**Background**

Builders of radio-controlled cars, aircraft and small robots often have no height for a standard servo, yet need its torque and its mounting. They need a low-profile, high-voltage digital servo: a closed unit that turns an output shaft to a commanded angle and holds it there.

**Goals**

- 1.53 N·m at stall and 0.07 s for 60° unloaded, both at 8.4 V.
- Hold 0.5 N·m without a time limit in still air at 25 °C. A blocked linkage must not burn it out.
- Travel of 90° to each side.
- Less than 1° of free play at the output.
- No taller than 34 mm overall, output shaft included.
- No heavier than 60 g with its lead.
- Factory cost of at most €45 each at 5,000 a year, with tooling paid off in the first year.

**Constraints**

- It hangs by its ears on two rails 42 mm apart, in a bay 21 mm wide. Four screws stand on 48 × 10 mm, in the usual rubber bushes (4.5 mm neck, for a 2.5 mm plate). The lead leaves under the rail at the output end, and that end is tilted in first.
- The output axis lies on the long centre line, 13.5 mm from the nearer pair of screws.
- The output takes standard 25-tooth horns, 5.96 mm across, with an M3 screw. Customers use horns of 20 mm, so the shaft also sees 76 N sideways at stall.
- Supply is 6.0 to 8.4 V DC from the receiver or a two-cell pack, through a three-pole JR plug.
- Command pulses are centred on 1520 µs and come at up to 330 Hz.
- It works from −10 to +60 °C, in dust. No water rating is asked.

The designer's answer:

**What the torque and the height ask for**

0.07 s for 60° is 857°/s, or 143 rpm. The load cases are a stall at 1.53 N·m with 76 N across the shaft, 0.5 N·m held for good, and a run into the end of travel. The height limit of 34 mm and the bay width of 21 mm decide the layout.

**A short motor, standing up**

I choose a coreless motor 16 mm across and 12 mm long: 31,000 rpm and 13.3 mN·m at 8.4 V, with a 1.6 Ω winding. Upright under the gears, it gives 31.2 mm overall, from the screw heads to the end of the spline. Laid on its side it would stand 16 mm high instead of 12. That makes 35.2 mm, over the limit, and it would need a right-angle mesh.

The ratio follows from speed: about 28,000 / 143 = 196. The winding gives 13.3 / (8.4 / 1.6) = 2.53 mN·m an ampere, so a current limit of 4.7 A gives 11.9 mN·m. At 93% a mesh, four meshes pass 75%: 11.9 mN·m × 195.5 × 0.75 = 1.74 N·m, against 1.53 asked.

**Four stages folded onto two pins**

Three stages don't fit the width. If the last is 3.2:1, the other two need 7.8:1 each. A 9-tooth pinion of module 0.3 then drives a 70-tooth wheel, 21 mm across before any wall.

Four stages fit: 9:42, 11:45, 10:32 and 10:32, or 195.5:1. Each on an axis of its own would make a row of 35 mm between the end axes. Half the output wheel and half the motor bring that to 51 mm, and the rails are 42 mm apart. So the train folds back. Gears 1 and 3 share a centre pin and gear 2 turns on a far pin. Both meshes between the pins have a centre distance of 8.4 mm: 0.3 × 56 / 2 and 0.4 × 42 / 2.

This puts the motor axis only 0.75 mm from the far pin. A post therefore bridges the motor pinion and carries the far pin above it, and gear 2 is shaped like a hat that covers the post.

**Teeth and pins at stall**

The output mesh carries 1.53 N·m / 8 mm = 191 N. On a 3.7 mm face and a 5 mm pinion the flank pressure is 475 × √(191 / (3.7 × 5) × 4.2 / 3.2) = 1,750 MPa. The mesh before it, with 80 N on 1.9 mm, sees much the same. Only case-hardened flanks bear that, so these gears are 16MnCr5. The second mesh sees nearly 1,300 MPa and gets the same steel. The first mesh, a brass pinion on a bronze wheel, carries under 9 N. On its 1 mm face that is still about 680 MPa, too much for brass that yields near 300 MPa, so it needs a wider face or harder metals. Bending at the tooth roots is still to be worked out for all four meshes.

Pinions are shifted out by 0.4 modules, which relieves the undercut of 9 to 11 teeth. Wheels are shifted in by the same, so centre distances stay standard.

On the centre pin, 191 N and 80 N push the same way. Held at both ends, 9.15 mm apart, the 2 mm pin sees about 490 N·mm, or 620 MPa. Held only at its foot it would see over 1,900 MPa. So both pins reach up into bushes in the top case. They are bought as hardened dowels, cut to length.

**The output: two bearings, a stop and the sensor**

A rubber-sealed 6 × 10 × 3 mm bearing sits in the top case, and a 5 × 11 × 3 mm one inside the output gear, on a hollow post. An open upper bearing would be 0.5 mm thinner and turn a little more freely, but it would let dust from the shaft hole into the gears. The middles of the two are 7.8 mm apart. Mesh and horn together put up to 195 N on the lower bearing, against a static rating taken as 280 N, and about 165 N on the upper.

The potentiometer lies under the deck, and its shaft rises through the post into a slot in the gear. It reads the output directly. Geared from an earlier stage, it would miss the play in between. The slot is 0.06 mm tight on the plastic shaft.

A lug on the gear meets two lands in the top case 10° past the working travel. At stall it presses with 1.53 N·m / 5.8 mm = 264 N on about 1.0 × 1.9 mm, or 135 MPa, half the yield of 6061-T6. At speed, the controller must brake the motor within those 10°, which isn't calculated yet.

**Case: three milled pieces**

Held torque makes 1.4² × 1.6 = 3.1 W in the winding, so the case should conduct, and I choose aluminium over plastic. Die casting would need three dies. Allowing €15,000 each, that is €9 a servo in the first year, a fifth of the cost aim, and seats and threads would still be milled. Milling from 6061-T6 needs no dies. The pieces are anodised black.

The middle piece carries the deck, with motor and board below and gears above. The deck rises into the top case as a spigot with 0.02 mm of play a side, so lower and upper seats stay in line. Four M2 × 16 screws pass through cover and middle piece and hold by 5.1 mm of thread in the top case.

**How the small pieces are made**

- The pinions of gears 1 to 3 are turned, reamed and hobbed. Their teeth run on, turned down, as a spline for the wheel. The motor pinion is broached for the shaft's flat, then hobbed.
- Wheels are broached to match and hobbed on that hole.
- The output gear is metal injection moulded, because spline, lug and slot would each need an operation of their own. Its wheel teeth are hobbed and its bearing seats ground.
- Bushes are turned brass. The grommet is moulded rubber. The thermal pad and the insulating film are die-cut.

**Current, heat and wires**

The board lies beside the motor, under the potentiometer. A silicone pad presses it onto its ledge and leads the bridge's heat into the cover. Holding 0.5 N·m takes 0.5 / (195.5 × 0.75) = 3.4 mN·m, or about 1.4 A, which is the motor's rating. A stall heats the winding with 4.7² × 1.6 = 35 W. Were all 1.2 g of the rotor copper, it would warm by 76 K a second and pass its 155 °C within two. So the controller must fold the current back at 140 °C in the winding, besides cutting any stall after two seconds at most.

The three-wire lead leaves through the grommet, whose inner flange stands in a slot and takes the pull. Two wires go to the motor and three to the potentiometer. None crosses a moving joint.

**Putting it together and opening it**

1. Press the deck bush and both pins into the middle case.
2. Press the pinion onto the motor. Fit motor and potentiometer from below and screw them from above. Each screw pair lies 1.5 mm off its axis, so they fit one way only.
3. Solder the wires, then seat board and grommet.
4. Press each pinion into its wheel and the lower bearing into the output gear. Turn the potentiometer to mid-track, then stack gear 1, gear 2, the output gear and gear 3, with grease.
5. Lower the top case with its bushes and bearing, close the cover with its film and pad, and drive the four screws.

The same four screws hold cover and top case, so opening the servo for the board also frees the gear side. I accept that to save screws and room.

**Check against the brief**

- **Stall torque 1.53 N·m:** 1.74 N·m calculated with a cool winding; to be tested. The current limit is then trimmed to 1.53 N·m, for which pins and stops are sized. The first mesh must still be strengthened for it, and bending at the tooth roots worked out. The upper bearing's static rating must be confirmed against 165 N.
- **Speed 0.07 s/60°:** to be tested. At 28,000 rpm the motor has about 1.3 mN·m left for friction. The start from rest must be added, and the ratio lowered if 60° then takes too long.
- **0.5 N·m held at 25 °C:** at the motor's rated current, but not shown. At 140 °C the winding makes about 4.5 W, not 3.1 W; whether the case then stays under the controller's 85 °C limit must be calculated and tested.
- **Blocked linkage:** depends on the fold-back at 140 °C, not written yet, and on the two-second cut-off; to be tested. The lead and plug carry 3 A for good, so they rely on it too.
- **Travel ±90°:** the mechanism allows it, with stops at ±100°; the firmware's limits are to be tested.
- **Free play under 1°:** about 0.6° estimated; to be tested.
- **Height 34 mm:** met, 31.2 mm with the sealed bearing that dust calls for.
- **Mass 60 g:** about 52 g estimated for the drawn pieces. The lead adds some 4 g, and the board's components come on top; to be weighed.
- **Bay, screws, output position and horn:** met. The body is 40.5 × 20.5 mm, with 4.5 mm holes on 48 × 10 mm in 2.5 mm ears. The shaft stands 13.5 mm from the nearer screws and has 25 teeth, 5.96 mm across, and an M3 thread. The grommet stands out 4.8 mm and tilts in under the rail: at 15° the body spans 40.5 / cos 15° = 41.9 mm of the 42.
- **Supply, plug and command pulses:** the plug is met. The supply range and pulses are to be tested, as the firmware is still to be written.
- **−10 to +60 °C:** to be tested. In air above 25 °C the controller folds the current back, so lasting torque falls.
- **Dust:** to be tested. The spigot laps the upper joint, and the lower one closes face to face. The shaft hole is 0.17 mm clear of the spline's tips and has no seal of its own, so dust can reach the upper bearing. That bearing's rubber seals keep it from the balls and the gears, for a little friction and 0.5 mm of height.
- **Cost €45:** not costed; quotes for pieces and tooling must settle it. The milled case, standard hobs and bought pins serve it; the moulds for output gear and grommet count against it.

Other trade-offs: there is no slip clutch, so a crash loads the teeth directly. What blow they must bear stays open until the buyer names it. There is no brake, so it holds only while powered. The brass pinion is likely to wear first and needs a life test.

design.py (build123d, millimetres) builds the pieces and their assembly, and ends with product, the parts list, where each made piece names the folder of its shop programs. Its other words: bodies: what moves as one, the first standing still; joins: how the copies of a body hold; joints: a tree, each at 0 in the pose drawn; couples: gears, screws, belts and cables; cables: drawn only; order: each copy with the way it comes from, and how far; show: about six seconds of the product at work; stands: false if it is held, hung or bolted down; mounted: what a wall, door or bench holds; part_of: the larger machine; yearly: how many are made in a year; spec: the ratings, loads, sizes and flows of such a product; drives: what moves each axis; tolerances: datums, sizes and fits that matter, by piece. Part 1 of 2:

FILE: design.py
"""Low-profile high-voltage digital servo: coreless motor, four spur stages, milled case in three pieces."""

from math import acos, cos, hypot, pi, radians, sin, sqrt, tan
from typing import NamedTuple

from build123d import *


# ---- Case, outside. Heights count from the cover's underside; the lead leaves toward -y.
LENGTH, WIDTH, HEIGHT = 40.5, 20.5, 26.8
CORNER_R = 1.6
LOWER_SEAM, UPPER_SEAM, TOP_Z = 3.6, 12.7, 26.4
SEAM_BREAK, TOP_CHAMFER, COVER_CHAMFER = 0.1, 0.4, 0.5
OUTPUT_Y = -10.5
PAD_L, PAD_W, PAD_CHAMFER = 38, 17.6, 0.25
PAD_Y = OUTPUT_Y + (PAD_L - PAD_W) / 2  # the oval pad ends round the shaft
STEP_DS, STEP_H, STEP_CHAMFER = (12.4, 10.6), 0.55, 0.1  # they roof the upper bearing
CROWN_Z = HEIGHT + len(STEP_DS) * STEP_H
SHAFT_HOLE_D = 6.3
EAR_L, EAR_Z, EAR_T, EAR_ROOT_R = 54.2, 18, 2.5, 0.3
EAR_BREAK, EAR_BREAK_L = 0.15, 5
MOUNT_X, MOUNT_Y, MOUNT_D, MOUNT_SLOT = 10, 48, 4.5, 3.3  # standard servo bay, holes on 48 x 10
SCREW_X, SCREW_Y = 7.75, 18
SCREW_D, SCREW_HEAD_D, SCREW_HEAD_H, SCREW_KEY, SCREW_MOUTH_D = 2, 3.8, 2, 1.5, 2
RECESS_H, RECESS_R = 1.8, 2.1
STAND = SCREW_HEAD_H - RECESS_H
SCREWS = [(i * SCREW_X, j * SCREW_Y) for i, j in ((-1, -1), (1, -1), (1, 1), (-1, 1))]
SCREW_L, SCREW_PITCH, SCREW_HOLE_D, SCREW_TAP, SCREW_DRILL = 16, 0.4, 2.2, 5.8, 6.8


# ---- Gear train: 20 degree involutes, pinions shifted out and wheels in by the same amount
class Teeth(NamedTuple):
    module: float
    count: int
    shift: float
    backlash: float
    angle: float = 20

    @property
    def pitch_d(self):
        return self.module * self.count

    @property
    def tip_d(self):
        return self.module * (self.count + 2 + 2 * self.shift)

    @property
    def root_d(self):
        return self.module * (self.count - 2.5 + 2 * self.shift)


def stage(module, pinion, wheel, backlash, shift=0.4, pinion_share=0.01):
    """The wheel, whose tips are the wider, takes most of a loose mesh's backlash."""
    return Teeth(module, pinion, shift, pinion_share), Teeth(module, wheel, -shift, round(backlash - pinion_share, 3))


def centres(a, b):
    return (a.pitch_d + b.pitch_d) / 2


# The fast meshes run loose, since the ratio divides their play; the slow ones run close
MOTOR_PINION, WHEEL_1 = stage(0.3, 9, 42, 0.05)  # the finest hob
PINION_1, WHEEL_2 = stage(0.3, 11, 45, 0.03)
PINION_2, WHEEL_3 = stage(0.4, 10, 32, 0.02)
PINION_3, OUTPUT_WHEEL = stage(0.5, 10, 32, 0.02)
CENTRE_Y = OUTPUT_Y + centres(PINION_3, OUTPUT_WHEEL)
FAR_Y = CENTRE_Y + centres(PINION_2, WHEEL_3)
MOTOR_Y = CENTRE_Y + centres(MOTOR_PINION, WHEEL_1)
WHEEL_1_Z, WHEEL_1_W = 14.8, 1.0
WHEEL_2_Z, WHEEL_2_W = 16.1, 1.3
WHEEL_3_Z, WHEEL_3_W = 21.7, 1.9
OUTPUT_WHEEL_Z, OUTPUT_WHEEL_W = 17.7, 3.7
PINION_1_W, PINION_2_W, PINION_3_W, MOTOR_PINION_W = 1.7, 2.4, 4.0, 1.6
PINION_2_STUB, PINION_3_STUB = 2.0, 2.1  # both stand 0.2 out of their wheels and take the thrust
GEAR_TOP_Z = WHEEL_3_Z + PINION_3_STUB
THRUST_D, THRUST_H = 2.8, 0.2  # gear 3 rides on gear 1 with this collar
HAT_D, HAT_BORE, HAT_ROOF = 8.4, 6.6, 1.8  # gear 2 covers the far post
PRESS, LIGHT_PRESS = 0.03, 0.01  # interference: bushes; motor pinion, outer rings, and flanks and tips of stub teeth
RUN, SLIP = 0.03, 0.02  # play on the diameter: running fits; pilots and the slow gear 3
LEAD_IN, SPOT_ANGLE = 0.3, 60  # where a wall is too thin for 45 degrees, the lead-in is a steeper cone
END_PLAY = 0.15  # of the output and of the gears on each pin
REAMED, CHIP_ROOM = 0.1, 0.5  # what a reamer takes off, and how much deeper the drill goes
PIN_D = 2  # the gear pins take the smallest reamer
PIN_GRIP = 0.005  # an m6 dowel is this much over its size
CENTRE_PIN_L, FAR_PIN_L, PIN_TOP_Z = 12.5, 8.5, 25.9  # a step below and the roof close above keep both ends in their seats
FAR_POST_Z = GEAR_TOP_Z - PINION_2_W - PINION_2_STUB
HAT_H = FAR_POST_Z + PINION_2_STUB - WHEEL_2_Z
MOTOR_PINION_Z = 14.6
BUSH_L, BUSH_FLANGE, BUSH_RIM = 1.4, 0.2, 0.5
DECK_BUSH_D, TOP_BUSH_D = 4, 3.6
TOP_PIN_PLAY = 0.03  # pressing the bush in takes a third of it
PIN_STEP_D = 1.5  # the centre pin stands on this step in the deck bush

# ---- Output shaft
SPLINE_TEETH, SPLINE_D, SPLINE_ROOT_D, SPLINE_LAND = 25, 5.96, 5.3, 0.14  # 25T servo horn spline
SPLINE_TOP, SPLINE_CHAMFER = 31, 0.3
SPLINE_TAPER = 0.06  # draft, on the diameter
HORN_D, HORN_PITCH, HORN_SINK = 3, 0.5, 3.6  # M3 horn screw
HORN_TAP, HORN_DRILL = 5.5, 6.6
UPPER_BEARING, LOWER_BEARING = (6, 10, 3), (5, 11, 3)  # rubber-sealed MR106 and open 685: bore, outside, width
UPPER_BEARING_Z, LOWER_BEARING_Z = 24, 16.2
# Each bearing is pressed in by its outer ring (N6) and slides onto its journal (g6), so that no press force passes its balls
UPPER_SEAT_D, LOWER_SEAT_D = UPPER_BEARING[1] - LIGHT_PRESS, LOWER_BEARING[1] - LIGHT_PRESS
JOURNAL_D, POST_JOURNAL_D = UPPER_BEARING[0] - 0.01, LOWER_BEARING[0] - 0.015
RING_T = 0.6
HUB_D, COLLAR_D, RELIEF_D, RELIEF_H = 13.6, 7, 9.6, 0.3
KEY_L, KEY_DEPTH, KEY_GRIP = 4.6, 2.4, 0.06  # this slot lies off the axis: the potentiometer's plastic D-shaft enters one way only, and is squeezed so that it has no play
STOP_R, STOP_H, STOP_OFF, STOP_CORNER_R = 6.9, 2.2, 2.4, 0.3  # lug on the output wheel: reach, height, and its flanks' distance from the axis
TRAVEL, STOP_ANGLE = 90, 100  # degrees to each side; the motor brakes from full speed within the difference

# ---- Case, inside
GEAR_ROOM_W, GEAR_ROOM_L, GEAR_ROOM_OFF, ROOM_R = 18.1, 38.6, 2.05, 2.6
LAND_Z, ROOF_Z = 21.7, 25.6
CEILING_Z = GEAR_TOP_Z + END_PLAY + BUSH_FLANGE
LAND_X, LAND_L, LAND_R = 5, 3, 0.3  # the lug's flanks meet these two lands face to face
STOP_Y = OUTPUT_Y + STOP_OFF
RIB_W, RIB_START = 5.6, -3.5  # rib that carries the top bushes
BEARING_RELIEF_D, BEARING_RELIEF_H = 8.4, 0.15
DECK_UNDER, DECK_Z, SPIGOT_PLAY = 13.1, 14.6, 0.02
POST_D, POST_FLAT, POST_HOLE_D = 6, 1.6, 3.2
PINION_ROOM_Z, PILOT_D, PILOT_H = 16.6, 4, 0.9
PILOTS = [(MOTOR_Y, PINION_ROOM_Z), (OUTPUT_Y, DECK_Z)]
BAY_W, BAY_L, BAY_OFF, BAY_Z = 17.3, 37.3, 1.95, 11.7  # room for motor and board
NECK_W, NECK_OFF = 16.2, 3  # it narrows under the spigot
WALL, FLOOR, SMALL_R = 1, 0.8, 1.5
LUG_L, LUG_W, LUG_H, LUG_PLAY = 2.4, 0.8, 0.6, 0.04  # four lugs locate the cover
DECK_SCREW_D, DECK_SCREW_PITCH = 1.6, 0.35
DECK_SCREW_X, DECK_SCREW_OFF = 5, 1.5  # each pair lies to one side of its axis, so motor and potentiometer fit one way round only
MOTOR_SCREW_L, POT_SCREW_L = 3, 5  # 1.2 diameters in the steel can, 2.4 in the plastic body
DECK_HOLE_D, DECK_SINK_D, DECK_SINK_H = 1.8, 3.5, 0.4
FACE_HOLES = [(i * DECK_SCREW_X, DECK_SCREW_OFF) for i in (-1, 1)]
DECK_SCREWS = [(x, axis + y) for axis in (MOTOR_Y, OUTPUT_Y) for x, y in FACE_HOLES]

# ---- Motor, potentiometer and board
MOTOR_D, MOTOR_L, MOTOR_SHAFT_D, MOTOR_FLAT = 16, 12, 1.5, 0.6  # the flat's distance from the axis
CUP_D, CUP_WALL, CUP_FLOOR, CUP_Z, CUP_L, AIR_GAP = 14, 0.5, 0.8, -10, 8.5, 0.2  # the wound cup
MOTOR_SHAFT_Z, CAN_CHAMFER = -11.1, 0.4
MOTOR_TAB_X, MOTOR_TAB_Y, MOTOR_TAB_Z = 5.5, -7.2, -11.2  # from the middle of its face
POT_W, POT_L, POT_H, POT_SHAFT_D, POT_BLADE = 13, 10, 4.2, 3, 2  # the blade is what the shaft's one flat leaves
POT_LUG_PITCH, POT_LUG_L, POT_LUG_Z = 1.8, 0.8, -1.3
MOTOR_THREAD = 2.4  # depth of its tapped holes; the potentiometer's go right through
BOARD_Z, BOARD_T, BOARD_PLAY = 4.4, 0.8, 0.15
BOARD_FRONT, BOARD_BACK = -17.6, -0.8
LEAD_HOLES = [(x, -14.2) for x in (-2.1, 0, 2.1)]  # signal, plus, ground
MOTOR_HOLES = [(x, -2.9) for x in (-7.1, 7.1)]
POT_HOLES = [(7.7, y) for y in (-13.6, -12.3, -11)]  # ground, wiper, 3.3 V
SHEET_T, SHEET_PLAY = 0.1, 0.1
GAP_PAD_L, GAP_PAD_T, GAP_PAD_Y, GAP_PAD_Z = 4.6, 4, -6.6, 1.2  # squeezed by a fifth
FENCE_W, FENCE_Z = 0.8, 1.8  # two ribs across the cover's floor hold the pad

# ---- Grommet and lead
LEAD_Z, WIRE_D = 3.05, 1.6
FLANGE_W, FLANGE_H, FLANGE_T, FLANGE_R = 7.6, 5.3, 1.5, 0.4
NOSE_L, NOSE_R, NOSE_ROOT_R = 3.3, 0.3, 0.2
NOSE_W, NOSE_H, NOSE_TAPER = 6.7, 3.5, 5  # 0.8 of rubber is left at the tip
NOTCH_W, NOTCH_H = 6, 3.2
LEAD_GRIP, NECK_GRIP = 0.3, 0.1  # the passage is this much under the lead and the neck over the notch: the rubber is squeezed by a fifth
KEEPER_W, KEEPER_H, KEEPER_T = 9, 4.2, 1.5  # the grommet's inner flange
KEEPER_SLOT_L, KEEPER_SLOT_W, KEEPER_SLOT_R = 9.7, 1.7, 0.8  # it stands in this slot, and can't fold back under a pull
MOTOR_WIRE_D, POT_WIRE_D = 0.9, 0.6
PLUG_W, PLUG_H, PLUG_L, PLUG_PITCH = 7.9, 2.6, 14, 2.54  # JR servo plug
PLUG_AT = (19, -56)  # where the 260 mm lead ends
LEAD_DROOP = [((-0.6, -35, 3.1), (-0.1, -1)), ((-1.9, -46, 2.7), (-0.15, -1))]  # places and headings
LEAD_LOOP = [((-5, -89), (0, -1)), ((33, -127), (1, 0)), ((71, -89), (0, 1)), ((71, -80), (0, 1)), ((47, PLUG_AT[1]), (-1, 0)), ((29, PLUG_AT[1]), (-1, 0))]
LEAD_RUN = LEAD_DROOP + [((*place, WIRE_D / 2), heading) for place, heading in LEAD_LOOP]

UP = (Align.CENTER, Align.CENTER, Align.MIN)
DOWN = (Align.CENTER, Align.CENTER, Align.MAX)


# ---- Outlines: corners (x, y, radius), anticlockwise
def both_sides(right):
    return [*right, *((-x, y, r) for x, y, r in reversed(right))]


def oblong(width, length, r):
    return both_sides([(width / 2, -length / 2, r), (width / 2, length / 2, r)])


def bevelled_end(width, end, off_screw, r):
    """The right-hand corners of a room's near end, bevelled to pass off_screw from the screw's axis."""
    reach = SCREW_X + SCREW_Y - off_screw * sqrt(2)
    return [(reach - end, -end, r), (width / 2, width / 2 - reach, r)]


def far_end(near):
    return [(x, -y, r) for x, y, r in reversed(near)]


def octagon(width, length, off_screw, r):
    near = bevelled_end(width, length / 2, off_screw, r)
    return both_sides(near + far_end(near))


def grown(corners, by):
    """The outline moved outward; inward if by is negative."""
    out = []
    for a, b, c in zip(corners[-1:] + corners[:-1], corners, corners[1:] + corners[:1]):
        u, v = (Vector(q[0] - p[0], q[1] - p[1]).normalized() for p, q in ((a, b), (b, c)))
        k = by / (1 + u.dot(v))
        out.append((b[0] + k * (u.Y + v.Y), b[1] - k * (u.X + v.X), max(b[2] + (by if u.cross(v).Z > 0 else -by), 0)))
    return out


def shifted(corners, by):
    return [(x, y + by, r) for x, y, r in corners]


BODY = oblong(WIDTH, LENGTH, CORNER_R)
EARS = oblong(WIDTH, EAR_L, CORNER_R)
GEAR_END = bevelled_end(GEAR_ROOM_W, GEAR_ROOM_L / 2, GEAR_ROOM_OFF, ROOM_R)
GEAR_ROOM = both_sides(GEAR_END + far_end(GEAR_END))
LAND = [(GEAR_ROOM_W / 2, STOP_Y, ROOM_R), (LAND_X, STOP_Y, LAND_R), (LAND_X, STOP_Y + LAND_L, LAND_R), (GEAR_ROOM_W / 2, STOP_Y + LAND_L, ROOM_R)]
CEILING = both_sides(GEAR_END + LAND + far_end(GEAR_END))
ROOF_SIDE = [(RIB_W / 2, FAR_Y + RIB_W / 2, ROOM_R), (RIB_W / 2, RIB_START, ROOM_R), (GEAR_ROOM_W / 2, RIB_START, ROOM_R)]
ROOF = both_sides(ROOF_SIDE + far_end(GEAR_END))
SPIGOT = octagon(GEAR_ROOM_W - 2 * SPIGOT_PLAY, GEAR_ROOM_L - 2 * SPIGOT_PLAY, GEAR_ROOM_OFF + SPIGOT_PLAY, ROOM_R)
BAY = octagon(BAY_W, BAY_L, BAY_OFF, ROOM_R)
NECK = both_sides([*bevelled_end(NECK_W, GEAR_ROOM_L / 2 - WALL, NECK_OFF, ROOM_R), (NECK_W / 2, MOTOR_Y + NECK_W / 2, MOTOR_D / 2)])
REBATE = both_sides([*bevelled_end(WIDTH - 2 * WALL, LENGTH / 2 - WALL, BAY_OFF, SMALL_R), (WIDTH / 2 - WALL, BOARD_BACK + BOARD_PLAY, SMALL_R)])
BOARD_W = WIDTH - 2 * (WALL + BOARD_PLAY)
BOARD = both_sides([*bevelled_end(BOARD_W, -BOARD_FRONT, BAY_OFF + BOARD_PLAY, 1), (BOARD_W / 2, BOARD_BACK, SMALL_R)])
COVER_X, COVER_Y, COVER_SIDE = SCREW_X - RECESS_R - FLOOR, SCREW_Y - RECESS_R - FLOOR, WIDTH / 2 - WALL
LEAD_END = [(COVER_SIDE, -COVER_Y, SMALL_R)]
MOTOR_END = [(COVER_SIDE, COVER_Y, SMALL_R), (COVER_X, COVER_Y, ROOM_R), (COVER_X, LENGTH / 2 - WALL, SMALL_R)]
COVER_ROOM = both_sides(LEAD_END + MOTOR_END)
LEAD_WELL = both_sides([*LEAD_END, (COVER_SIDE, GAP_PAD_Y - GAP_PAD_L / 2 - FENCE_W, SMALL_R)])
KEEPER_SLOT = shifted(oblong(KEEPER_SLOT_L, KEEPER_SLOT_W, KEEPER_SLOT_R), WALL + (KEEPER_SLOT_W - LENGTH) / 2)
PAD_WELL = shifted(oblong(2 * COVER_SIDE, GAP_PAD_L, SMALL_R), GAP_PAD_Y)
MOTOR_WELL = both_sides([(COVER_SIDE, GAP_PAD_Y + GAP_PAD_L / 2 + FENCE_W, SMALL_R), *MOTOR_END])
SHEET = grown(LEAD_WELL, -SHEET_PLAY)
GAP_PAD = grown(shifted(PAD_WELL, -GAP_PAD_Y), -SHEET_PLAY)
SOLE_END = [(SCREW_X - RECESS_R, -LENGTH / 2, 0), (SCREW_X - RECESS_R, RECESS_R - SCREW_Y, RECESS_R), (WIDTH / 2, RECESS_R - SCREW_Y, 0)]
SOLE = both_sides(SOLE_END + far_end(SOLE_END))
LUG_IN = (BAY_OFF + LUG_PLAY + LUG_W / 2) / sqrt(2)
LUGS = [(i * (SCREW_X - LUG_IN), j * (SCREW_Y - LUG_IN), -45 * i * j) for i, j in ((-1, -1), (1, -1), (1, 1), (-1, 1))]
STOP_FLANK = [((STOP_OFF + r * cos(radians(STOP_ANGLE))) / sin(radians(STOP_ANGLE)), -r) for r in (STOP_R, STOP_OFF)]
STOP_LUG = both_sides([(*STOP_FLANK[0], STOP_CORNER_R), (*STOP_FLANK[1], 0)])


def outline(corners):
    """A sketch through corners, each rounded to its own radius."""
    with BuildSketch() as sketch:
        Polygon(*[corner[:2] for corner in corners], align=None)
        for x, y, r in corners:
            if r:
                fillet(sketch.vertices().sort_by_distance((x, y, 0))[0], r)
    return sketch.sketch


def polar(r, angle):
    return r * cos(angle), r * sin(angle)


def flank(teeth, tip_d, thinner=0):
    """One flank from root to tip, as (radius, angle from the tooth's middle)."""
    angle = radians(teeth.angle)
    base = teeth.pitch_d / 2 * cos(angle)
    thick = teeth.module * (pi / 2 + 2 * teeth.shift * tan(angle)) - teeth.backlash - thinner
    start = max(base, teeth.root_d / 2)
    radii = [start + (tip_d / 2 - start) * (k / 4) ** 1.5 for k in range(5)]
    roll = lambda a: tan(a) - a
    return [(r, thick / teeth.pitch_d + roll(angle) - roll(acos(base / r))) for r in radii]


def toothed(teeth, tip_d=None, root_d=None, thinner=0):
    """The outline of a spur gear, with a tooth on +x; a spline of the same teeth has a tip and root of its own."""
    side, root, pitch = flank(teeth, tip_d or teeth.tip_d, thinner), (root_d or teeth.root_d) / 2, 2 * pi / teeth.count
    (foot, wide), (tip, narrow) = side[0], side[-1]
    if foot - root < 0.03:
        side[0], foot = (root, wide), root
    with BuildSketch() as sketch:
        with BuildLine():
            for middle in (k * pitch for k in range(teeth.count)):
                for way in (-1, 1):
                    Spline(*[polar(r, middle + way * a) for r, a in side])
                    if foot > root:
                        Line(polar(root, middle + way * wide), polar(foot, middle + way * wide))
                ThreePointArc(polar(tip, middle - narrow), polar(tip, middle), polar(tip, middle + narrow))
                ThreePointArc(polar(root, middle + wide), polar(root, middle + pitch / 2), polar(root, middle + pitch - wide))
        make_face()
    return sketch.sketch


def stub_d(pinion):
    """Where a pinion enters its wheel, its teeth are turned down to this size and serve as a spline."""
    return round(pinion.pitch_d + pinion.module, 1)


def star_d(pinion):
    """The wheel's inner teeth end on the pinion's base circle, clear of the fillets that the hob leaves at its roots."""
    return round(pinion.pitch_d * cos(radians(pinion.angle)), 1)


def star(pinion):
    """The broached hole that grips a pinion's stub teeth. It follows the curves of their flanks and tips."""
    return toothed(pinion, stub_d(pinion) - LIGHT_PRESS, star_d(pinion), LIGHT_PRESS)


def turned(*points):
    """A half section (radius, z) to revolve about z."""
    with BuildSketch(Plane.XZ) as sketch:
        Polygon(*points, align=None)
    return sketch.sketch


def mouth_d(bore, angle=90):
    """How wide the lead-in of a bore is at its mouth."""
    return bore + 2 * LEAD_IN * tan(radians(angle / 2))


def spotted(bore, angle=90):
    """The half section of that lead-in, from z = 0 up."""
    r = mouth_d(bore, angle) / 2
    return turned((0, 0), (r, 0), (0, r / tan(radians(angle / 2))))


def drill_point(d):
    return d / 2 / tan(radians(59))


def rim(part, z, d, y=0):
    """The circular edge of diameter d at height z, round the axis at y."""
    circles = part.edges().filter_by(GeomType.CIRCLE)
    return [e for e in circles if abs(e.radius - d / 2) < 1e-4 and (e.arc_center - Vector(0, y, z)).length < 1e-4]


def level(part, z):
    """The largest flat face at height z."""
    return part.faces().filter_by(Plane.XY).filter_by_position(Axis.Z, z - 1e-4, z + 1e-4).sort_by(SortBy.AREA)[-1]


# ---- Case
def ear_burrs():
    """What the chamfer mill takes off the ears' ends and holes, above and below."""
    with BuildPart() as plate:
        with BuildSketch(Plane.XY.offset(EAR_Z)):
            add(outline(EARS))
        extrude(amount=EAR_T)
        chamfer(level(plate, EAR_Z).edges() + level(plate, EAR_Z + EAR_T).edges(), EAR_BREAK)
    with BuildPart() as burrs:
        with GridLocations(0, EAR_L, 1, 2):
            Box(2 * WIDTH, 2 * EAR_BREAK_L, HEIGHT, align=UP)
        add(plate.part, mode=Mode.SUBTRACT)
        with Locations(Location((0, 0, EAR_Z)), Location((0, 0, EAR_Z + EAR_T), (180, 0, 0))):
            with GridLocations(MOUNT_X, MOUNT_Y, 2, 2):
                Cone(MOUNT_D / 2 + EAR_BREAK, MOUNT_D / 2 - EAR_BREAK, 2 * EAR_BREAK, align=UP)
    return burrs.part


def make_top_case():
    with BuildPart() as case:
        with BuildSketch(Plane.XY.offset(UPPER_SEAM)):
            add(outline(BODY))
        extrude(amount=TOP_Z - UPPER_SEAM)
        chamfer(level(case, TOP_Z).edges(), TOP_CHAMFER)
        chamfer(level(case, UPPER_SEAM).edges(), SEAM_BREAK)
        # ears: a plate all round with filleted roots, trimmed flush with the sides
        with BuildSketch(Plane.XY.offset(EAR_Z)):
            Rectangle(2 * WIDTH, 2 * EAR_L)
        extrude(amount=EAR_T)
        fillet([e for z in (EAR_Z, EAR_Z + EAR_T) for e in level(case, z).inner_wires()[0].edges()], EAR_ROOT_R)
        with BuildSketch():
            add(outline(EARS))
            with GridLocations(MOUNT_X, MOUNT_Y, 2, 2):
                Circle(MOUNT_D / 2, mode=Mode.SUBTRACT)
            with GridLocations(MOUNT_X, EAR_L, 2, 2):
                Rectangle(MOUNT_SLOT, EAR_L - MOUNT_Y, mode=Mode.SUBTRACT)
        extrude(amount=HEIGHT, mode=Mode.INTERSECT)
        add(ear_burrs(), mode=Mode.SUBTRACT)
        # oval pad and the two steps round the shaft
        with BuildSketch(Plane.XY.offset(TOP_Z)):
            with Locations((0, PAD_Y)):
                SlotOverall(PAD_L, PAD_W, rotation=90)
        extrude(amount=HEIGHT - TOP_Z)
        chamfer(level(case, HEIGHT).edges(), PAD_CHAMFER)
        for k, d in enumerate(STEP_DS):
            with Locations((0, OUTPUT_Y, HEIGHT + k * STEP_H)):
                Cylinder(d / 2, STEP_H, align=UP)
            chamfer(rim(case, HEIGHT + (k + 1) * STEP_H, d, OUTPUT_Y), STEP_CHAMFER)
        # gear room in three depths
        for corners, z in ((GEAR_ROOM, LAND_Z), (CEILING, CEILING_Z), (ROOF, ROOF_Z)):
            with BuildSketch(Plane.XY.offset(UPPER_SEAM)):
                add(outline(corners))
            extrude(amount=z - UPPER_SEAM, mode=Mode.SUBTRACT)
        chamfer(level(case, UPPER_SEAM).inner_wires()[0].edges(), SEAM_BREAK)
        # bearing seat, relief for its inner ring, shaft hole and bush seats
        seat_h = UPPER_BEARING_Z + UPPER_BEARING[2] - CEILING_Z
        with Locations((0, OUTPUT_Y, CEILING_Z)):
            for d, h in ((UPPER_SEAT_D, seat_h), (BEARING_RELIEF_D, seat_h + BEARING_RELIEF_H), (SHAFT_HOLE_D, HEIGHT)):
                Cylinder(d / 2, h, align=UP, mode=Mode.SUBTRACT)
        with Locations((0, CENTRE_Y, CEILING_Z), (0, FAR_Y, CEILING_Z)):
            Cylinder(TOP_BUSH_D / 2, BUSH_L, align=UP, mode=Mode.SUBTRACT)
            Cylinder((TOP_BUSH_D - REAMED) / 2, BUSH_L + CHIP_ROOM, align=UP, mode=Mode.SUBTRACT)
        chamfer([edge for d, y in ((UPPER_SEAT_D, OUTPUT_Y), (TOP_BUSH_D, CENTRE_Y), (TOP_BUSH_D, FAR_Y)) for edge in rim(case, CEILING_Z, d, y)], LEAD_IN)
        # tapped corners
        core = SCREW_D - SCREW_PITCH
        with Locations(*[(x, y, UPPER_SEAM) for x, y in SCREWS]):
            Cylinder(SCREW_D / 2, SCREW_TAP, align=UP, mode=Mode.SUBTRACT)
            Cylinder(core / 2, SCREW_DRILL, align=UP, mode=Mode.SUBTRACT)
            with Locations((0, 0, SCREW_DRILL)):
                Cone(core / 2, 0, drill_point(core), align=UP, mode=Mode.SUBTRACT)
    return case.part


def make_middle_case():
    with BuildPart() as case:
        with BuildSketch(Plane.XY.offset(LOWER_SEAM)):
            add(outline(BODY))
        extrude(amount=UPPER_SEAM - LOWER_SEAM)
        chamfer(level(case, LOWER_SEAM).edges(), SEAM_BREAK)
        # the gear deck rises into the top case as its spigot
        with BuildSketch(Plane.XY.offset(UPPER_SEAM)):
            add(outline(SPIGOT))
        extrude(amount=DECK_Z - UPPER_SEAM)
        chamfer(level(case, DECK_Z).edges(), LEAD_IN)
        # post for the lower bearing
        post_top = LOWER_BEARING_Z + LOWER_BEARING[2]
        with Locations((0, OUTPUT_Y, DECK_Z)):
            Cylinder(POST_D / 2, LOWER_BEARING_Z - DECK_Z, align=UP)
            Cylinder(POST_JOURNAL_D / 2, post_top - DECK_Z, align=UP)
        chamfer(rim(case, post_top, POST_JOURNAL_D, OUTPUT_Y), LEAD_IN)
        # post for the far pin: it bridges the motor pinion, and its flat clears gear 1
        with BuildSketch(Plane.XY.offset(DECK_Z)):
            with Locations((0, FAR_Y)):
                Circle(POST_D / 2)
            with Locations((0, FAR_Y - POST_FLAT)):
                Rectangle(POST_D, POST_D, align=(Align.CENTER, Align.MAX), mode=Mode.SUBTRACT)
        extrude(amount=FAR_POST_Z - DECK_Z)
        # room for motor, potentiometer, board and grommet
        for corners, z in ((REBATE, BOARD_Z + BOARD_T), (KEEPER_SLOT, BOARD_Z + BOARD_T), (BAY, BAY_Z), (NECK, DECK_UNDER)):
            with BuildSketch(Plane.XY.offset(LOWER_SEAM)):
                add(outline(corners))
            extrude(amount=z - LOWER_SEAM, mode=Mode.SUBTRACT)
        with Locations((0, -LENGTH / 2, LEAD_Z)):
            Box(NOTCH_W, 4 * WALL, NOTCH_H, mode=Mode.SUBTRACT)
        # pilots of motor and potentiometer, bush seat, pin hole and screw holes
        pilots = [hole for y, z in PILOTS for hole in ((y, PILOT_D, z - CHIP_ROOM), (y, PILOT_D - REAMED, z))]
        for y, d, z in (*pilots, (OUTPUT_Y, POST_HOLE_D, post_top), (CENTRE_Y, DECK_BUSH_D, DECK_Z)):
            with Locations((0, y, DECK_UNDER)):
                Cylinder(d / 2, z - DECK_UNDER, align=UP, mode=Mode.SUBTRACT)
        with Locations((0, FAR_Y, FAR_POST_Z)):
            Cylinder(PIN_D / 2, FAR_POST_Z + FAR_PIN_L - PIN_TOP_Z, align=DOWN, mode=Mode.SUBTRACT)
            Cylinder((PIN_D - REAMED) / 2, FAR_POST_Z - PINION_ROOM_Z, align=DOWN, mode=Mode.SUBTRACT)
        mouths = [(DECK_UNDER, PILOT_D, MOTOR_Y), (DECK_UNDER, PILOT_D, OUTPUT_Y), (DECK_Z, DECK_BUSH_D, CENTRE_Y), (FAR_POST_Z, PIN_D, FAR_Y)]
        chamfer([edge for mouth in mouths for edge in rim(case, *mouth)], LEAD_IN)
        with Locations(*[(x, y, DECK_Z) for x, y in DECK_SCREWS]):
            Cylinder(DECK_HOLE_D / 2, DECK_Z - DECK_UNDER, align=DOWN, mode=Mode.SUBTRACT)
            Cylinder(DECK_SINK_D / 2, DECK_SINK_H, align=DOWN, mode=Mode.SUBTRACT)
        with Locations(*SCREWS):
            Cylinder(SCREW_HOLE_D / 2, UPPER_SEAM, align=UP, mode=Mode.SUBTRACT)
    return case.part


def make_bottom_cover():
    with BuildPart() as cover:
        # the sole, with an open recess for a screw head at each corner
        with BuildSketch():
            add(outline(SOLE))
        extrude(amount=RECESS_H)
        chamfer(level(cover, 0).edges(), COVER_CHAMFER)
        with BuildSketch(Plane.XY.offset(RECESS_H)):
            add(outline(BODY))
        extrude(amount=LOWER_SEAM - RECESS_H)
        # room, the grommet's slot, locating lugs and the lead's channel
        for corners, z in ((COVER_ROOM, FENCE_Z), (LEAD_WELL, FLOOR), (PAD_WELL, GAP_PAD_Z), (MOTOR_WELL, FLOOR), (KEEPER_SLOT, FLOOR)):
            with BuildSketch(Plane.XY.offset(z)):
                add(outline(corners))
            extrude(amount=LOWER_SEAM, mode=Mode.SUBTRACT)
        with BuildSketch(Plane.XY.offset(LOWER_SEAM)):
            with Locations(*[Location((x, y), turn) for x, y, turn in LUGS]):
                RectangleRounded(LUG_L, LUG_W, LEAD_IN)
        extrude(amount=LUG_H)
        chamfer(cover.edges().group_by(Axis.Z)[-1], 2 * SEAM_BREAK)
        with Locations((0, -LENGTH / 2, LEAD_Z)):
            Box(NOTCH_W, LENGTH - 2 * COVER_Y, NOTCH_H, mode=Mode.SUBTRACT)
        with Locations(*SCREWS):
            Cylinder(SCREW_HOLE_D / 2, LOWER_SEAM, align=UP, mode=Mode.SUBTRACT)
    return cover.part


# ---- Gears
OUTPUT_L = SPLINE_TOP - LOWER_BEARING_Z
TEETH_FROM = OUTPUT_WHEEL_Z - LOWER_BEARING_Z
TEETH_TO = TEETH_FROM + OUTPUT_WHEEL_W
JOURNAL_FROM = UPPER_BEARING_Z - END_PLAY - LOWER_BEARING_Z
JOURNAL_TO = JOURNAL_FROM + END_PLAY + UPPER_BEARING[2]
KEY_FROM = LOWER_BEARING[2] + RELIEF_H
KEY_W, KEY_Y = POT_BLADE - KEY_GRIP, (POT_BLADE - POT_SHAFT_D) / 2
EDGE = 0.15  # lead-in on the small ends of bought parts


def spline():
    """The horn's serration, from the journal up."""
    pitch, land = 2 * pi / SPLINE_TEETH, SPLINE_LAND / SPLINE_D
    tooth = ((SPLINE_ROOT_D, land - pitch / 2), (SPLINE_D, -land), (SPLINE_D, land), (SPLINE_ROOT_D, pitch / 2 - land))
    with BuildPart() as part:
        for z, shrunk in ((JOURNAL_TO, 1), (OUTPUT_L, 1 - SPLINE_TAPER / SPLINE_D)):
            with BuildSketch(Plane.XY.offset(z)):
                Polygon(*[polar(d / 2 * shrunk, k * pitch + a) for k in range(SPLINE_TEETH) for d, a in tooth], align=None)
        loft(ruled=True)
    return part.part


def output_body(stock=0):
    """What the mould gives of the output gear, but for its wheel: stock lies on both bearing seats and their shoulders."""
    with BuildPart() as body:
        # spline, chamfered at its end
        add(spline())
        bevel = turned((SPLINE_D / 2 - SPLINE_CHAMFER, OUTPUT_L), (SPLINE_D, OUTPUT_L - SPLINE_CHAMFER - SPLINE_D / 2), (SPLINE_D, OUTPUT_L))
        revolve(bevel, Axis.Z, mode=Mode.SUBTRACT)
        # hub, collar, journal and stop lug
        for d, z0, z1 in ((HUB_D, 0, TEETH_TO), (COLLAR_D, TEETH_TO, JOURNAL_FROM + stock), (JOURNAL_D + 2 * stock, JOURNAL_FROM, JOURNAL_TO)):
            with Locations((0, 0, z0)):
                Cylinder(d / 2, z1 - z0, align=UP)
        with BuildSketch(Plane.XY.offset(TEETH_TO)):
            add(outline(STOP_LUG))
        extrude(amount=STOP_H)
        # seat of the lower bearing and slot for the potentiometer, each with its lead-in
        Cylinder(LOWER_SEAT_D / 2 - stock, LOWER_BEARING[2] - stock, align=UP, mode=Mode.SUBTRACT)
        Cylinder(RELIEF_D / 2, KEY_FROM, align=UP, mode=Mode.SUBTRACT)
        chamfer(rim(body, 0, LOWER_SEAT_D - 2 * stock), LEAD_IN + stock)
        with BuildSketch(Plane.XY.offset(KEY_FROM)):
            with Locations((0, KEY_Y)):
                SlotOverall(KEY_L, KEY_W)
        extrude(amount=KEY_DEPTH, mode=Mode.SUBTRACT)
        chamfer(level(body, KEY_FROM).inner_wires()[0].edges(), LEAD_IN)
    return body.part


def make_output_gear():
    with BuildPart() as gear:
        add(output_body())
        # teeth
        with BuildSketch(Plane.XY.offset(TEETH_FROM)):
            add(toothed(OUTPUT_WHEEL))
            Circle(HUB_D / 2, mode=Mode.SUBTRACT)
        extrude(amount=OUTPUT_WHEEL_W)
        # tapped hole for the horn screw
        r, core, tap, drill = HORN_D / 2, (HORN_D - HORN_PITCH) / 2, OUTPUT_L - HORN_TAP, OUTPUT_L - HORN_DRILL
        mouth = ((0, OUTPUT_L), (HORN_SINK / 2, OUTPUT_L), (r, OUTPUT_L - HORN_SINK / 2 + r))
        revolve(turned(*mouth, (r, tap), (core, tap), (core, drill), (0, drill - drill_point(2 * core))), Axis.Z, mode=Mode.SUBTRACT)
    return gear.part


def pinion(teeth, face, stub, play, collar=0):
    """Stub teeth from z = 0, then the working teeth, then a thrust collar; reamed to run on its pin, which it meets with its collar or else its stub."""
    length, bore = stub + face + collar, PIN_D + play
    with BuildPart() as gear:
        with BuildSketch():
            add(toothed(teeth))
        extrude(amount=stub + face)
        r = stub_d(teeth) / 2
        revolve(turned((r - LEAD_IN, 0), (teeth.tip_d, 0), (teeth.tip_d, stub), (r, stub), (r, LEAD_IN)), Axis.Z, mode=Mode.SUBTRACT)
        if collar:
            with Locations((0, 0, stub + face)):
                Cylinder(THRUST_D / 2, collar, align=UP)
        Cylinder(bore / 2, length, align=UP, mode=Mode.SUBTRACT)
        lead_in = spotted(bore, SPOT_ANGLE)
        revolve(Pos(0, 0, length) * Rot(180, 0, 0) * lead_in if collar else lead_in, Axis.Z, mode=Mode.SUBTRACT)
    return gear.part


def make_pinion_1():
    return pinion(PINION_1, PINION_1_W, WHEEL_1_W, RUN)


def make_pinion_2():
    return pinion(PINION_2, PINION_2_W, PINION_2_STUB, RUN)


def make_pinion_3():
    return pinion(PINION_3, PINION_3_W, PINION_3_STUB, SLIP, THRUST_H)


def entry(on, z):
    """The lead-in of a star hole whose pinion comes down onto the face at z."""
    return Pos(0, 0, z) * Rot(180, 0, 0) * spotted(star_d(on))


def wheel(teeth, face, on):
    with BuildPart() as gear:
        with BuildSketch():
            add(toothed(teeth))
            add(star(on), mode=Mode.SUBTRACT)
        extrude(amount=face)
        revolve(entry(on, face), Axis.Z, mode=Mode.SUBTRACT)
    return gear.part


def make_wheel_1():
    return wheel(WHEEL_1, WHEEL_1_W, PINION_1)


def make_wheel_2():
    with BuildPart() as gear:
        with BuildSketch():
            add(toothed(WHEEL_2))
        extrude(amount=WHEEL_2_W)
        Cylinder(HAT_D / 2, HAT_H, align=UP)
        Cylinder(HAT_BORE / 2, HAT_H - HAT_ROOF, align=UP, mode=Mode.SUBTRACT)
        with BuildSketch():
            add(star(PINION_2))
        extrude(amount=HAT_H, mode=Mode.SUBTRACT)
        revolve(entry(PINION_2, HAT_H), Axis.Z, mode=Mode.SUBTRACT)
    return gear.part


def make_wheel_3():
    return wheel(WHEEL_3, WHEEL_3_W, PINION_3)


def flatted(less=0):
    """The section of the motor shaft's end."""
    with BuildSketch() as sketch:
        Circle((MOTOR_SHAFT_D - less) / 2)
        with Locations((MOTOR_FLAT, 0)):
            Rectangle(MOTOR_SHAFT_D, MOTOR_SHAFT_D, align=(Align.MIN, Align.CENTER), mode=Mode.SUBTRACT)
    return sketch.sketch


def make_motor_pinion():
    with BuildPart() as gear:
        with BuildSketch():
            add(toothed(MOTOR_PINION))
            add(flatted(LIGHT_PRESS), mode=Mode.SUBTRACT)
        extrude(amount=MOTOR_PINION_W)
        revolve(spotted(MOTOR_SHAFT_D, SPOT_ANGLE), Axis.Z, mode=Mode.SUBTRACT)
    return gear.part


def bush(d, bore, seat=None):
    """Flange from z = 0, then the body that is pressed in; with a seat, the bore narrows at that depth."""
    top = BUSH_FLANGE + BUSH_L
    with BuildPart() as part:
        Cylinder(d / 2 + BUSH_RIM, BUSH_FLANGE, align=UP)
        Cylinder((d + PRESS) / 2, top, align=UP)
        chamfer(rim(part, top, d + PRESS), LEAD_IN)
        Cylinder(PIN_STEP_D / 2, top, align=UP, mode=Mode.SUBTRACT)
        Cylinder(bore / 2, seat or top, align=UP, mode=Mode.SUBTRACT)
        chamfer(rim(part, 0, bore), LEAD_IN)
    return part.part


DECK_BUSH_SEAT = DECK_Z + BUSH_FLANGE + CENTRE_PIN_L - PIN_TOP_Z


def make_deck_bush():
    return bush(DECK_BUSH_D, PIN_D, DECK_BUSH_SEAT)


def make_top_bush():
    return bush(TOP_BUSH_D, PIN_D + TOP_PIN_PLAY)


# ---- Board, pads and grommet
def make_board():
    with BuildPart() as board:
        extrude(outline(BOARD), BOARD_T)
    return board.part


def make_insulating_sheet():
    with BuildPart() as sheet:
        extrude(outline(SHEET), SHEET_T)
    return sheet.part


def make_thermal_pad():
    with BuildPart() as pad:
        extrude(outline(GAP_PAD), GAP_PAD_T)
    return pad.part


def lead_passage():
    with BuildSketch() as sketch:
        SlotOverall(3 * WIRE_D - LEAD_GRIP, WIRE_D - LEAD_GRIP)
    return sketch.sketch


def make_grommet():
    """The origin lies on the lead's axis, in the outer face of the end wall."""
    with BuildPart() as grommet:
        with BuildSketch(Plane.XZ):
            RectangleRounded(FLANGE_W, FLANGE_H, 1.5 * FLANGE_R)
        extrude(amount=FLANGE_T)
        fillet(grommet.faces().sort_by(Axis.Y)[0].edges(), FLANGE_R)
        with BuildSketch(Plane.XZ.offset(FLANGE_T)):
            SlotOverall(NOSE_W, NOSE_H)
        extrude(amount=NOSE_L, taper=NOSE_TAPER)
        root = grommet.faces().filter_by(Plane.XZ).sort_by(Axis.Y)[1].inner_wires()[0].edges()
        fillet(grommet.faces().sort_by(Axis.Y)[0].edges(), NOSE_R)
        fillet(root, NOSE_ROOT_R)
        # neck and inner flange
        with BuildSketch(Plane.XZ):
            Rectangle(NOTCH_W + NECK_GRIP, NOTCH_H + NECK_GRIP)
        extrude(amount=-WALL)
        with BuildSketch():
            with Locations((0, WALL + KEEPER_T / 2)):
                RectangleRounded(KEEPER_W, KEEPER_T, FLANGE_R)
        extrude(amount=KEEPER_H / 2, both=True)
        with BuildSketch(Plane.XZ):
            add(lead_passage())
        extrude(amount=FLANGE_T + NOSE_L, both=True, mode=Mode.SUBTRACT)
    return grommet.part


# ---- Bought parts
def make_case_screw():
    with BuildPart() as screw:
        Cylinder(SCREW_HEAD_D / 2, SCREW_HEAD_H, align=UP)
        fillet(rim(screw, SCREW_HEAD_H, SCREW_HEAD_D), 0.4)
        Cylinder(SCREW_D / 2, SCREW_L, align=DOWN)
        chamfer(rim(screw, -SCREW_L, SCREW_D), 0.24)
        with BuildSketch(Plane.XY.offset(SCREW_HEAD_H)):
            RegularPolygon(SCREW_KEY / 2, 6, major_radius=False)
        extrude(amount=-1.1, mode=Mode.SUBTRACT)
        with Locations((0, 0, SCREW_HEAD_H)):
            Cone(0, SCREW_MOUTH_D / 2, drill_point(SCREW_MOUTH_D), align=DOWN, mode=Mode.SUBTRACT)
    return screw.part


def make_deck_screw(length):
    head_d, head_h, r = 3.2, 1.3, DECK_SCREW_D / 2
    with BuildPart() as screw:
        revolve(turned((0, -length), (r - 0.2, -length), (r, 0.2 - length), (r, 0), (head_d / 2, 0), (head_d / 2, head_h), (0, head_h)), Axis.Z)
        fillet(rim(screw, head_h, head_d), 0.7)
        with BuildSketch(Plane.XY.offset(head_h)):
            Rectangle(1.6, 0.4)
            Rectangle(0.4, 1.6)
        extrude(amount=-0.8, mode=Mode.SUBTRACT)
    return screw.part


def make_pin(length):
    with BuildPart() as pin:
        Cylinder((PIN_D + PIN_GRIP) / 2, length, align=UP)
        chamfer(pin.edges().filter_by(GeomType.CIRCLE), PIN_D / 10)
    return pin.part


def make_inner_ring(bore, outside, width):
    with BuildPart() as ring:
        Cylinder(bore / 2 + RING_T, width, align=UP)
        Cylinder(bore / 2, width, align=UP, mode=Mode.SUBTRACT)
        chamfer(rim(ring, 0, bore) + rim(ring, width, bore), EDGE)
    return ring.part


def make_outer_ring(bore, outside, width):
    """Balls and cage are drawn in one with it"""
    r, lip, gap = outside / 2, outside / 2 - RING_T, bore / 2 + RING_T + 0.05
    with BuildPart() as ring:
        revolve(turned((gap, 0.2), (lip, 0.2), (lip, 0), (r, 0), (r, width), (lip, width), (lip, width - 0.2), (gap, width - 0.2)), Axis.Z)
        chamfer(rim(ring, 0, outside) + rim(ring, width, outside), EDGE)
    return ring.part


def rotor_section(top, air=0, play=0):
    """Half of shaft and cup, with air round the cup and play round the shaft."""
    shaft, inside, outside = MOTOR_SHAFT_D / 2 + play, CUP_D / 2 - CUP_WALL - air, CUP_D / 2 + air
    end, under, floor, lip = MOTOR_SHAFT_Z - air / 2, CUP_Z - air, CUP_Z + CUP_FLOOR + air, CUP_Z + CUP_L + air
    return turned((0, top), (shaft, top), (shaft, floor), (inside, floor), (inside, lip), (outside, lip), (outside, under), (shaft, under), (shaft, end), (0, end))


def make_motor():
    """Can, magnet and brush cap; the face lies at z = 0."""
    with BuildPart() as motor:
        Cylinder(MOTOR_D / 2, MOTOR_L, align=DOWN)
        chamfer(rim(motor, 0, MOTOR_D), CAN_CHAMFER)
        Cylinder((PILOT_D - SLIP) / 2, PILOT_H, align=UP)
        chamfer(rim(motor, PILOT_H, PILOT_D - SLIP), EDGE)
        revolve(rotor_section(PILOT_H, AIR_GAP, RUN / 2), Axis.Z, mode=Mode.SUBTRACT)
        with Locations(*[(i * MOTOR_TAB_X, MOTOR_TAB_Y, MOTOR_TAB_Z) for i in (-1, 1)]):
            Box(1, 2.5, 0.3, align=(Align.CENTER, Align.MIN, Align.CENTER))
        with Locations(*FACE_HOLES):
            Cylinder(DECK_SCREW_D / 2, MOTOR_THREAD, align=DOWN, mode=Mode.SUBTRACT)
    return motor.part


def make_motor_rotor():
    """Shaft and ironless cup."""
    r, top = MOTOR_SHAFT_D / 2, MOTOR_PINION_Z + MOTOR_PINION_W - DECK_UNDER
    with BuildPart() as rotor:
        revolve(rotor_section(top), Axis.Z)
        chamfer(rim(rotor, top, MOTOR_SHAFT_D), EDGE)
        with Locations((MOTOR_FLAT + r, 0, top)):
            Box(MOTOR_SHAFT_D, MOTOR_SHAFT_D, MOTOR_PINION_W, align=DOWN, mode=Mode.SUBTRACT)
    return rotor.part


def make_potentiometer():
    with BuildPart() as pot:
        with BuildSketch():
            RectangleRounded(POT_W, POT_L, 1)
        extrude(amount=-POT_H)
        Cylinder((PILOT_D - SLIP) / 2, PILOT_H, align=UP)
        chamfer(rim(pot, PILOT_H, PILOT_D - SLIP), EDGE)
        with Locations(*[(i * POT_LUG_PITCH, POT_L / 2, POT_LUG_Z) for i in (-1, 0, 1)]):
            Box(0.8, 2 * POT_LUG_L, 0.3)
        with Locations((0, 0, PILOT_H)):
            Cylinder(POT_SHAFT_D / 2 + 0.02, POT_H, align=DOWN, mode=Mode.SUBTRACT)
        with Locations(*FACE_HOLES):
            Cylinder(DECK_SCREW_D / 2, POT_H, align=DOWN, mode=Mode.SUBTRACT)
    return pot.part

def make_potentiometer_shaft():
    blade_from = LOWER_BEARING_Z + LOWER_BEARING[2] - DECK_UNDER
    with BuildPart() as shaft:
        with Locations((0, 0, PILOT_H - POT_H + END_PLAY)):
            Cylinder(POT_SHAFT_D / 2, blade_from + KEY_DEPTH + POT_H - PILOT_H - END_PLAY, align=UP)
        with Locations((0, POT_BLADE, blade_from)):
            Box(2 * POT_SHAFT_D, POT_SHAFT_D, KEY_DEPTH, align=UP, mode=Mode.SUBTRACT)
        chamfer(shaft.edges().group_by(Axis.Z)[-1], LEAD_IN)
    return shaft.part


def make_plug():
    """The wires enter at x = 0; the sockets open toward -x, and two bevels key it."""
    with BuildPart() as plug:
        Box(PLUG_L, PLUG_W, PLUG_H, align=(Align.MAX, Align.CENTER, Align.MIN))
        chamfer(plug.edges().filter_by(Axis.X).group_by(Axis.Z)[0], 0.6)
        for y in (-PLUG_PITCH, 0, PLUG_PITCH):
            with Locations((-PLUG_L, y, PLUG_H / 2)):
                Box(12, 0.9, 0.9, mode=Mode.SUBTRACT)
            with Locations((0, y, PLUG_H / 2)):
                Box(2, WIRE_D + 0.1, WIRE_D + 0.1, mode=Mode.SUBTRACT)
            with Locations((-0.6 * PLUG_L, y, PLUG_H)):
                Box(2.4, 1.5, 0.8, mode=Mode.SUBTRACT)
    return plug.part


# ---- Assembly
def at(y=0, z=0, x=0, turn=0, flip=False):
    """A place in the case, turned about z, and upside down if flipped."""
    return Pos(x, y, z + STAND) * Rot(0, 0, turn) * Rot(180 * flip, 0, 0)


def meshed(turn, teeth, mate, toward):
    """How far the mate is turned so that its gap meets a tooth; it lies in the direction toward."""
    return (toward + 180 + 180 / mate.count - (turn - toward) * teeth.count / mate.count) % (360 / mate.count)


TURN_3 = meshed(0, OUTPUT_WHEEL, PINION_3, 90)
TURN_2 = meshed(TURN_3, WHEEL_3, PINION_2, 90)
TURN_1 = meshed(TURN_2, WHEEL_2, PINION_1, -90)
TURN_MOTOR = meshed(TURN_1, WHEEL_1, MOTOR_PINION, 90)

if __name__ == "__main__":
    case_screw, top_bush = make_case_screw(), make_top_bush()
    motor_screw, pot_screw = make_deck_screw(MOTOR_SCREW_L), make_deck_screw(POT_SCREW_L)
    assembly = Compound(children=[
        at() * make_middle_case(),  # Middle case-1
        at() * make_top_case(),  # Top case-1
        at() * make_bottom_cover(),  # Bottom cover-1
        *[at(y, RECESS_H, x, flip=True) * case_screw for x, y in SCREWS],  # Case screw, thread lock
        at(-LENGTH / 2, LEAD_Z) * make_grommet(),  # Grommet-1
        Pos(*PLUG_AT) * make_plug(),  # Plug-1
        at(OUTPUT_Y, LOWER_BEARING_Z) * make_output_gear(),  # Output gear-1
        at(OUTPUT_Y, UPPER_BEARING_Z) * make_inner_ring(*UPPER_BEARING),  # Upper bearing inner ring-1
        at(OUTPUT_Y, UPPER_BEARING_Z) * make_outer_ring(*UPPER_BEARING),  # Upper bearing outer ring-1
        at(OUTPUT_Y, LOWER_BEARING_Z) * make_inner_ring(*LOWER_BEARING),  # Lower bearing inner ring-1
        at(OUTPUT_Y, LOWER_BEARING_Z) * make_outer_ring(*LOWER_BEARING),  # Lower bearing outer ring-1
        at(CENTRE_Y, GEAR_TOP_Z, turn=TURN_3, flip=True) * make_pinion_3(),  # Pinion 3-1
        at(CENTRE_Y, WHEEL_3_Z + WHEEL_3_W, turn=TURN_3, flip=True) * make_wheel_3(),  # Wheel 3-1
        at(FAR_Y, FAR_POST_Z, turn=TURN_2) * make_pinion_2(),  # Pinion 2-1
        at(FAR_Y, WHEEL_2_Z, turn=TURN_2) * make_wheel_2(),  # Wheel 2-1
        at(CENTRE_Y, WHEEL_1_Z, turn=TURN_1) * make_pinion_1(),  # Pinion 1-1
        at(CENTRE_Y, WHEEL_1_Z, turn=TURN_1) * make_wheel_1(),  # Wheel 1-1
        at(MOTOR_Y, MOTOR_PINION_Z, turn=TURN_MOTOR) * make_motor_pinion(),  # Motor pinion-1
        at(CENTRE_Y, PIN_TOP_Z - CENTRE_PIN_L) * make_pin(CENTRE_PIN_L),  # Centre pin-1
        at(FAR_Y, PIN_TOP_Z - FAR_PIN_L) * make_pin(FAR_PIN_L),  # Far pin-1
        at(CENTRE_Y, DECK_Z + BUSH_FLANGE, flip=True) * make_deck_bush(),  # Deck bush-1
        *[at(y, CEILING_Z - BUSH_FLANGE) * top_bush for y in (CENTRE_Y, FAR_Y)],  # Top bush
        at(MOTOR_Y, DECK_UNDER) * make_motor(),  # Motor-1
        at(MOTOR_Y, DECK_UNDER, turn=TURN_MOTOR) * make_motor_rotor(),  # Motor rotor-1
        at(OUTPUT_Y, DECK_UNDER) * make_potentiometer(),  # Potentiometer-1
        at(OUTPUT_Y, DECK_UNDER) * make_potentiometer_shaft(),  # Potentiometer shaft-1
        *[at(y, DECK_Z - DECK_SINK_H, x) * motor_screw for x, y in DECK_SCREWS[:2]],  # Motor screw, thread lock
        *[at(y, DECK_Z - DECK_SINK_H, x) * pot_screw for x, y in DECK_SCREWS[2:]],  # Potentiometer screw, thread lock
        at(0, BOARD_Z) * make_board(),  # Board-1
        at(0, FLOOR) * make_insulating_sheet(),  # Insulating sheet-1
        at(GAP_PAD_Y, GAP_PAD_Z) * make_thermal_pad(),  # Thermal pad-1
    ])


# ---- Wiring
def point(x, y, z):
    return [x, y, z + STAND]


def wire(d, finish, way):
    return {"d": d, "finish": finish, "through": [["case", place, list(heading)] for place, heading in way]}


def lead_wire(k, finish):
    """Wire k of the flat lead (-1, 0, 1 from the left): from the board, through the grommet, round a loop on the floor to the plug."""
    inside, outside = WALL + KEEPER_T - LENGTH / 2, -LENGTH / 2 - FLANGE_T - NOSE_L
    way = [(point(*LEAD_HOLES[k + 1], BOARD_Z - WIRE_D / 2), (0, -1, -0.3)), *((point(k * WIRE_D, y, LEAD_Z), (0, -1, 0)) for y in (inside, outside))]
    for (x, y, z), (u, v) in LEAD_RUN:
        aside = k * WIRE_D / hypot(u, v)
        way.append(([x - v * aside, y + u * aside, z], (u, v, 0)))
    return wire(WIRE_D, finish, way + [([PLUG_AT[0] - 0.9, PLUG_AT[1] - k * PLUG_PITCH, PLUG_H / 2], (-1, 0, 0))])


def motor_wire(k, finish):
    side = 2 * k - 1
    tab = point(side * MOTOR_TAB_X, MOTOR_Y + MOTOR_TAB_Y, DECK_UNDER + MOTOR_TAB_Z)
    return wire(MOTOR_WIRE_D, finish, [(tab, (side * 0.4, -1, 0)), (point(*MOTOR_HOLES[k], BOARD_Z), (side * 0.1, -0.25, 1))])


def pot_wire(k, finish):
    """From its lug, back under the potentiometer and down to the board: slack enough to solder before the board is seated."""
    (x, y), bend = POT_HOLES[k], 1.9
    lug_x, lug_y, lug_z = (k - 1) * POT_LUG_PITCH, OUTPUT_Y + POT_L / 2 + POT_LUG_L, DECK_UNDER + POT_LUG_Z
    loop = [(point(lug_x, lug_y, lug_z), (0, 1, 0)), (point(lug_x, lug_y + bend, lug_z - bend), (0, 0, -1)), (point(lug_x, lug_y, lug_z - 2 * bend), (0, -1, 0))]
    return wire(POT_WIRE_D, finish, loop + [(point(x - 2.5, y, lug_z - 2 * bend), (1, 0, 0)), (point(x, y, BOARD_Z + BOARD_T), (0, 0, -1))])


def hinge(name, y, z, **more):
    return {"name": name, "type": "hinge", "on": "case", "moves": name, "at": point(0, y, z), "axis": [0, 0, 1], **more}


def made(folder, material, finish):
    return {"folder": folder, "material": material, "finish": finish}


def copies(name, count):
    return [f"{name}-{k + 1}" for k in range(count)]


def put(names, way, travel):
    return {"put": names, "from": [0, 0, way], "travel": travel}


def tapped(depth):
    return [{"male": False, "d": DECK_SCREW_D, "pitch": DECK_SCREW_PITCH, "from": [x, y, 0], "to": [x, y, -depth]} for x, y in FACE_HOLES]


def held(*faces, by=0.02):
    """Plane faces, each given by a point on it, whose place is held."""
    return [{"at": list(face), "place": by} for face in faces]


def axis_at(y, z, d, size="H7", position=0.02):
    return {"at": [0, y, z], "d": d, "size": size, "position": position}


def registered(play, features):
    """A case piece is measured from its joint face and from two of the four flats that centre it."""
    x, y, z = GEAR_ROOM_W / 2 - play, GEAR_ROOM_L / 2 - play, DECK_Z - 1
    flats = [[x, 0, z], [0, -y, z], [-x, 0, z], [0, y, z]]
    return {"general": "ISO 2768-fH", "datums": [[WIDTH / 2 - WALL / 2, 0, UPPER_SEAM], *flats[:2]], "features": held(*flats, by=0.012) + features}


def stacked(seat, face, bore, bore_z, size="H7"):
    """A turned piece in a stack of gears is measured from the face that it rests on."""
    return {"general": "ISO 2768-fH", "datums": [list(seat)], "features": [*held(face), {"at": [0, 0, bore_z], "d": bore, "size": size}]}


def pinion_sizes(length, play):
    r = (THRUST_D + mouth_d(PIN_D + play, SPOT_ANGLE)) / 4
    return stacked((r, 0, 0), (r, 0, length), PIN_D + play, length / 2, [0, 0.017])  # gauged after hardening


def bush_sizes(d, bore):
    r = (d + BUSH_RIM) / 2
    return stacked((r, 0, BUSH_FLANGE), (r, 0, 0), bore, BUSH_L / 2)


ALUMINIUM, ANODISED = "aluminium 6061-T6", "black anodised"
GEAR_STEEL, BRASS, BRONZE = "case-hardening steel 16MnCr5", "brass C360", "phosphor bronze"
MOTOR = "coreless DC motor 16 x 12, 8.4 V, rated 1.4 A, 31000 rpm, stall torque 13.3 mN m, 155 C winding, flatted shaft"
POTENTIOMETER = "servo potentiometer 5 kOhm, 220 degrees, D-shaft"
GEAR_PIN = "hardened dowel pin {} m6 x {}, length +0/-0.1"
UPPER, LOWER = "ball bearing MR106-2RS 6 x 10 x 3", "ball bearing 685 open 5 x 11 x 3"
VOLTS, MOTOR_OHMS, STALL_AMPS, FULL_AMPS = 8.4, 1.6, 4.7, 5.1  # the current limit, and what full duty would give
STALL_TORQUE, RATED_TORQUE, SPEED, HORN_FORCE = 1.53, 0.5, 857, 76  # N m, degrees a second and N on a 20 mm horn, at full voltage

product = {
    "name": "Low-profile digital RC servo",
    "yearly": 5000,
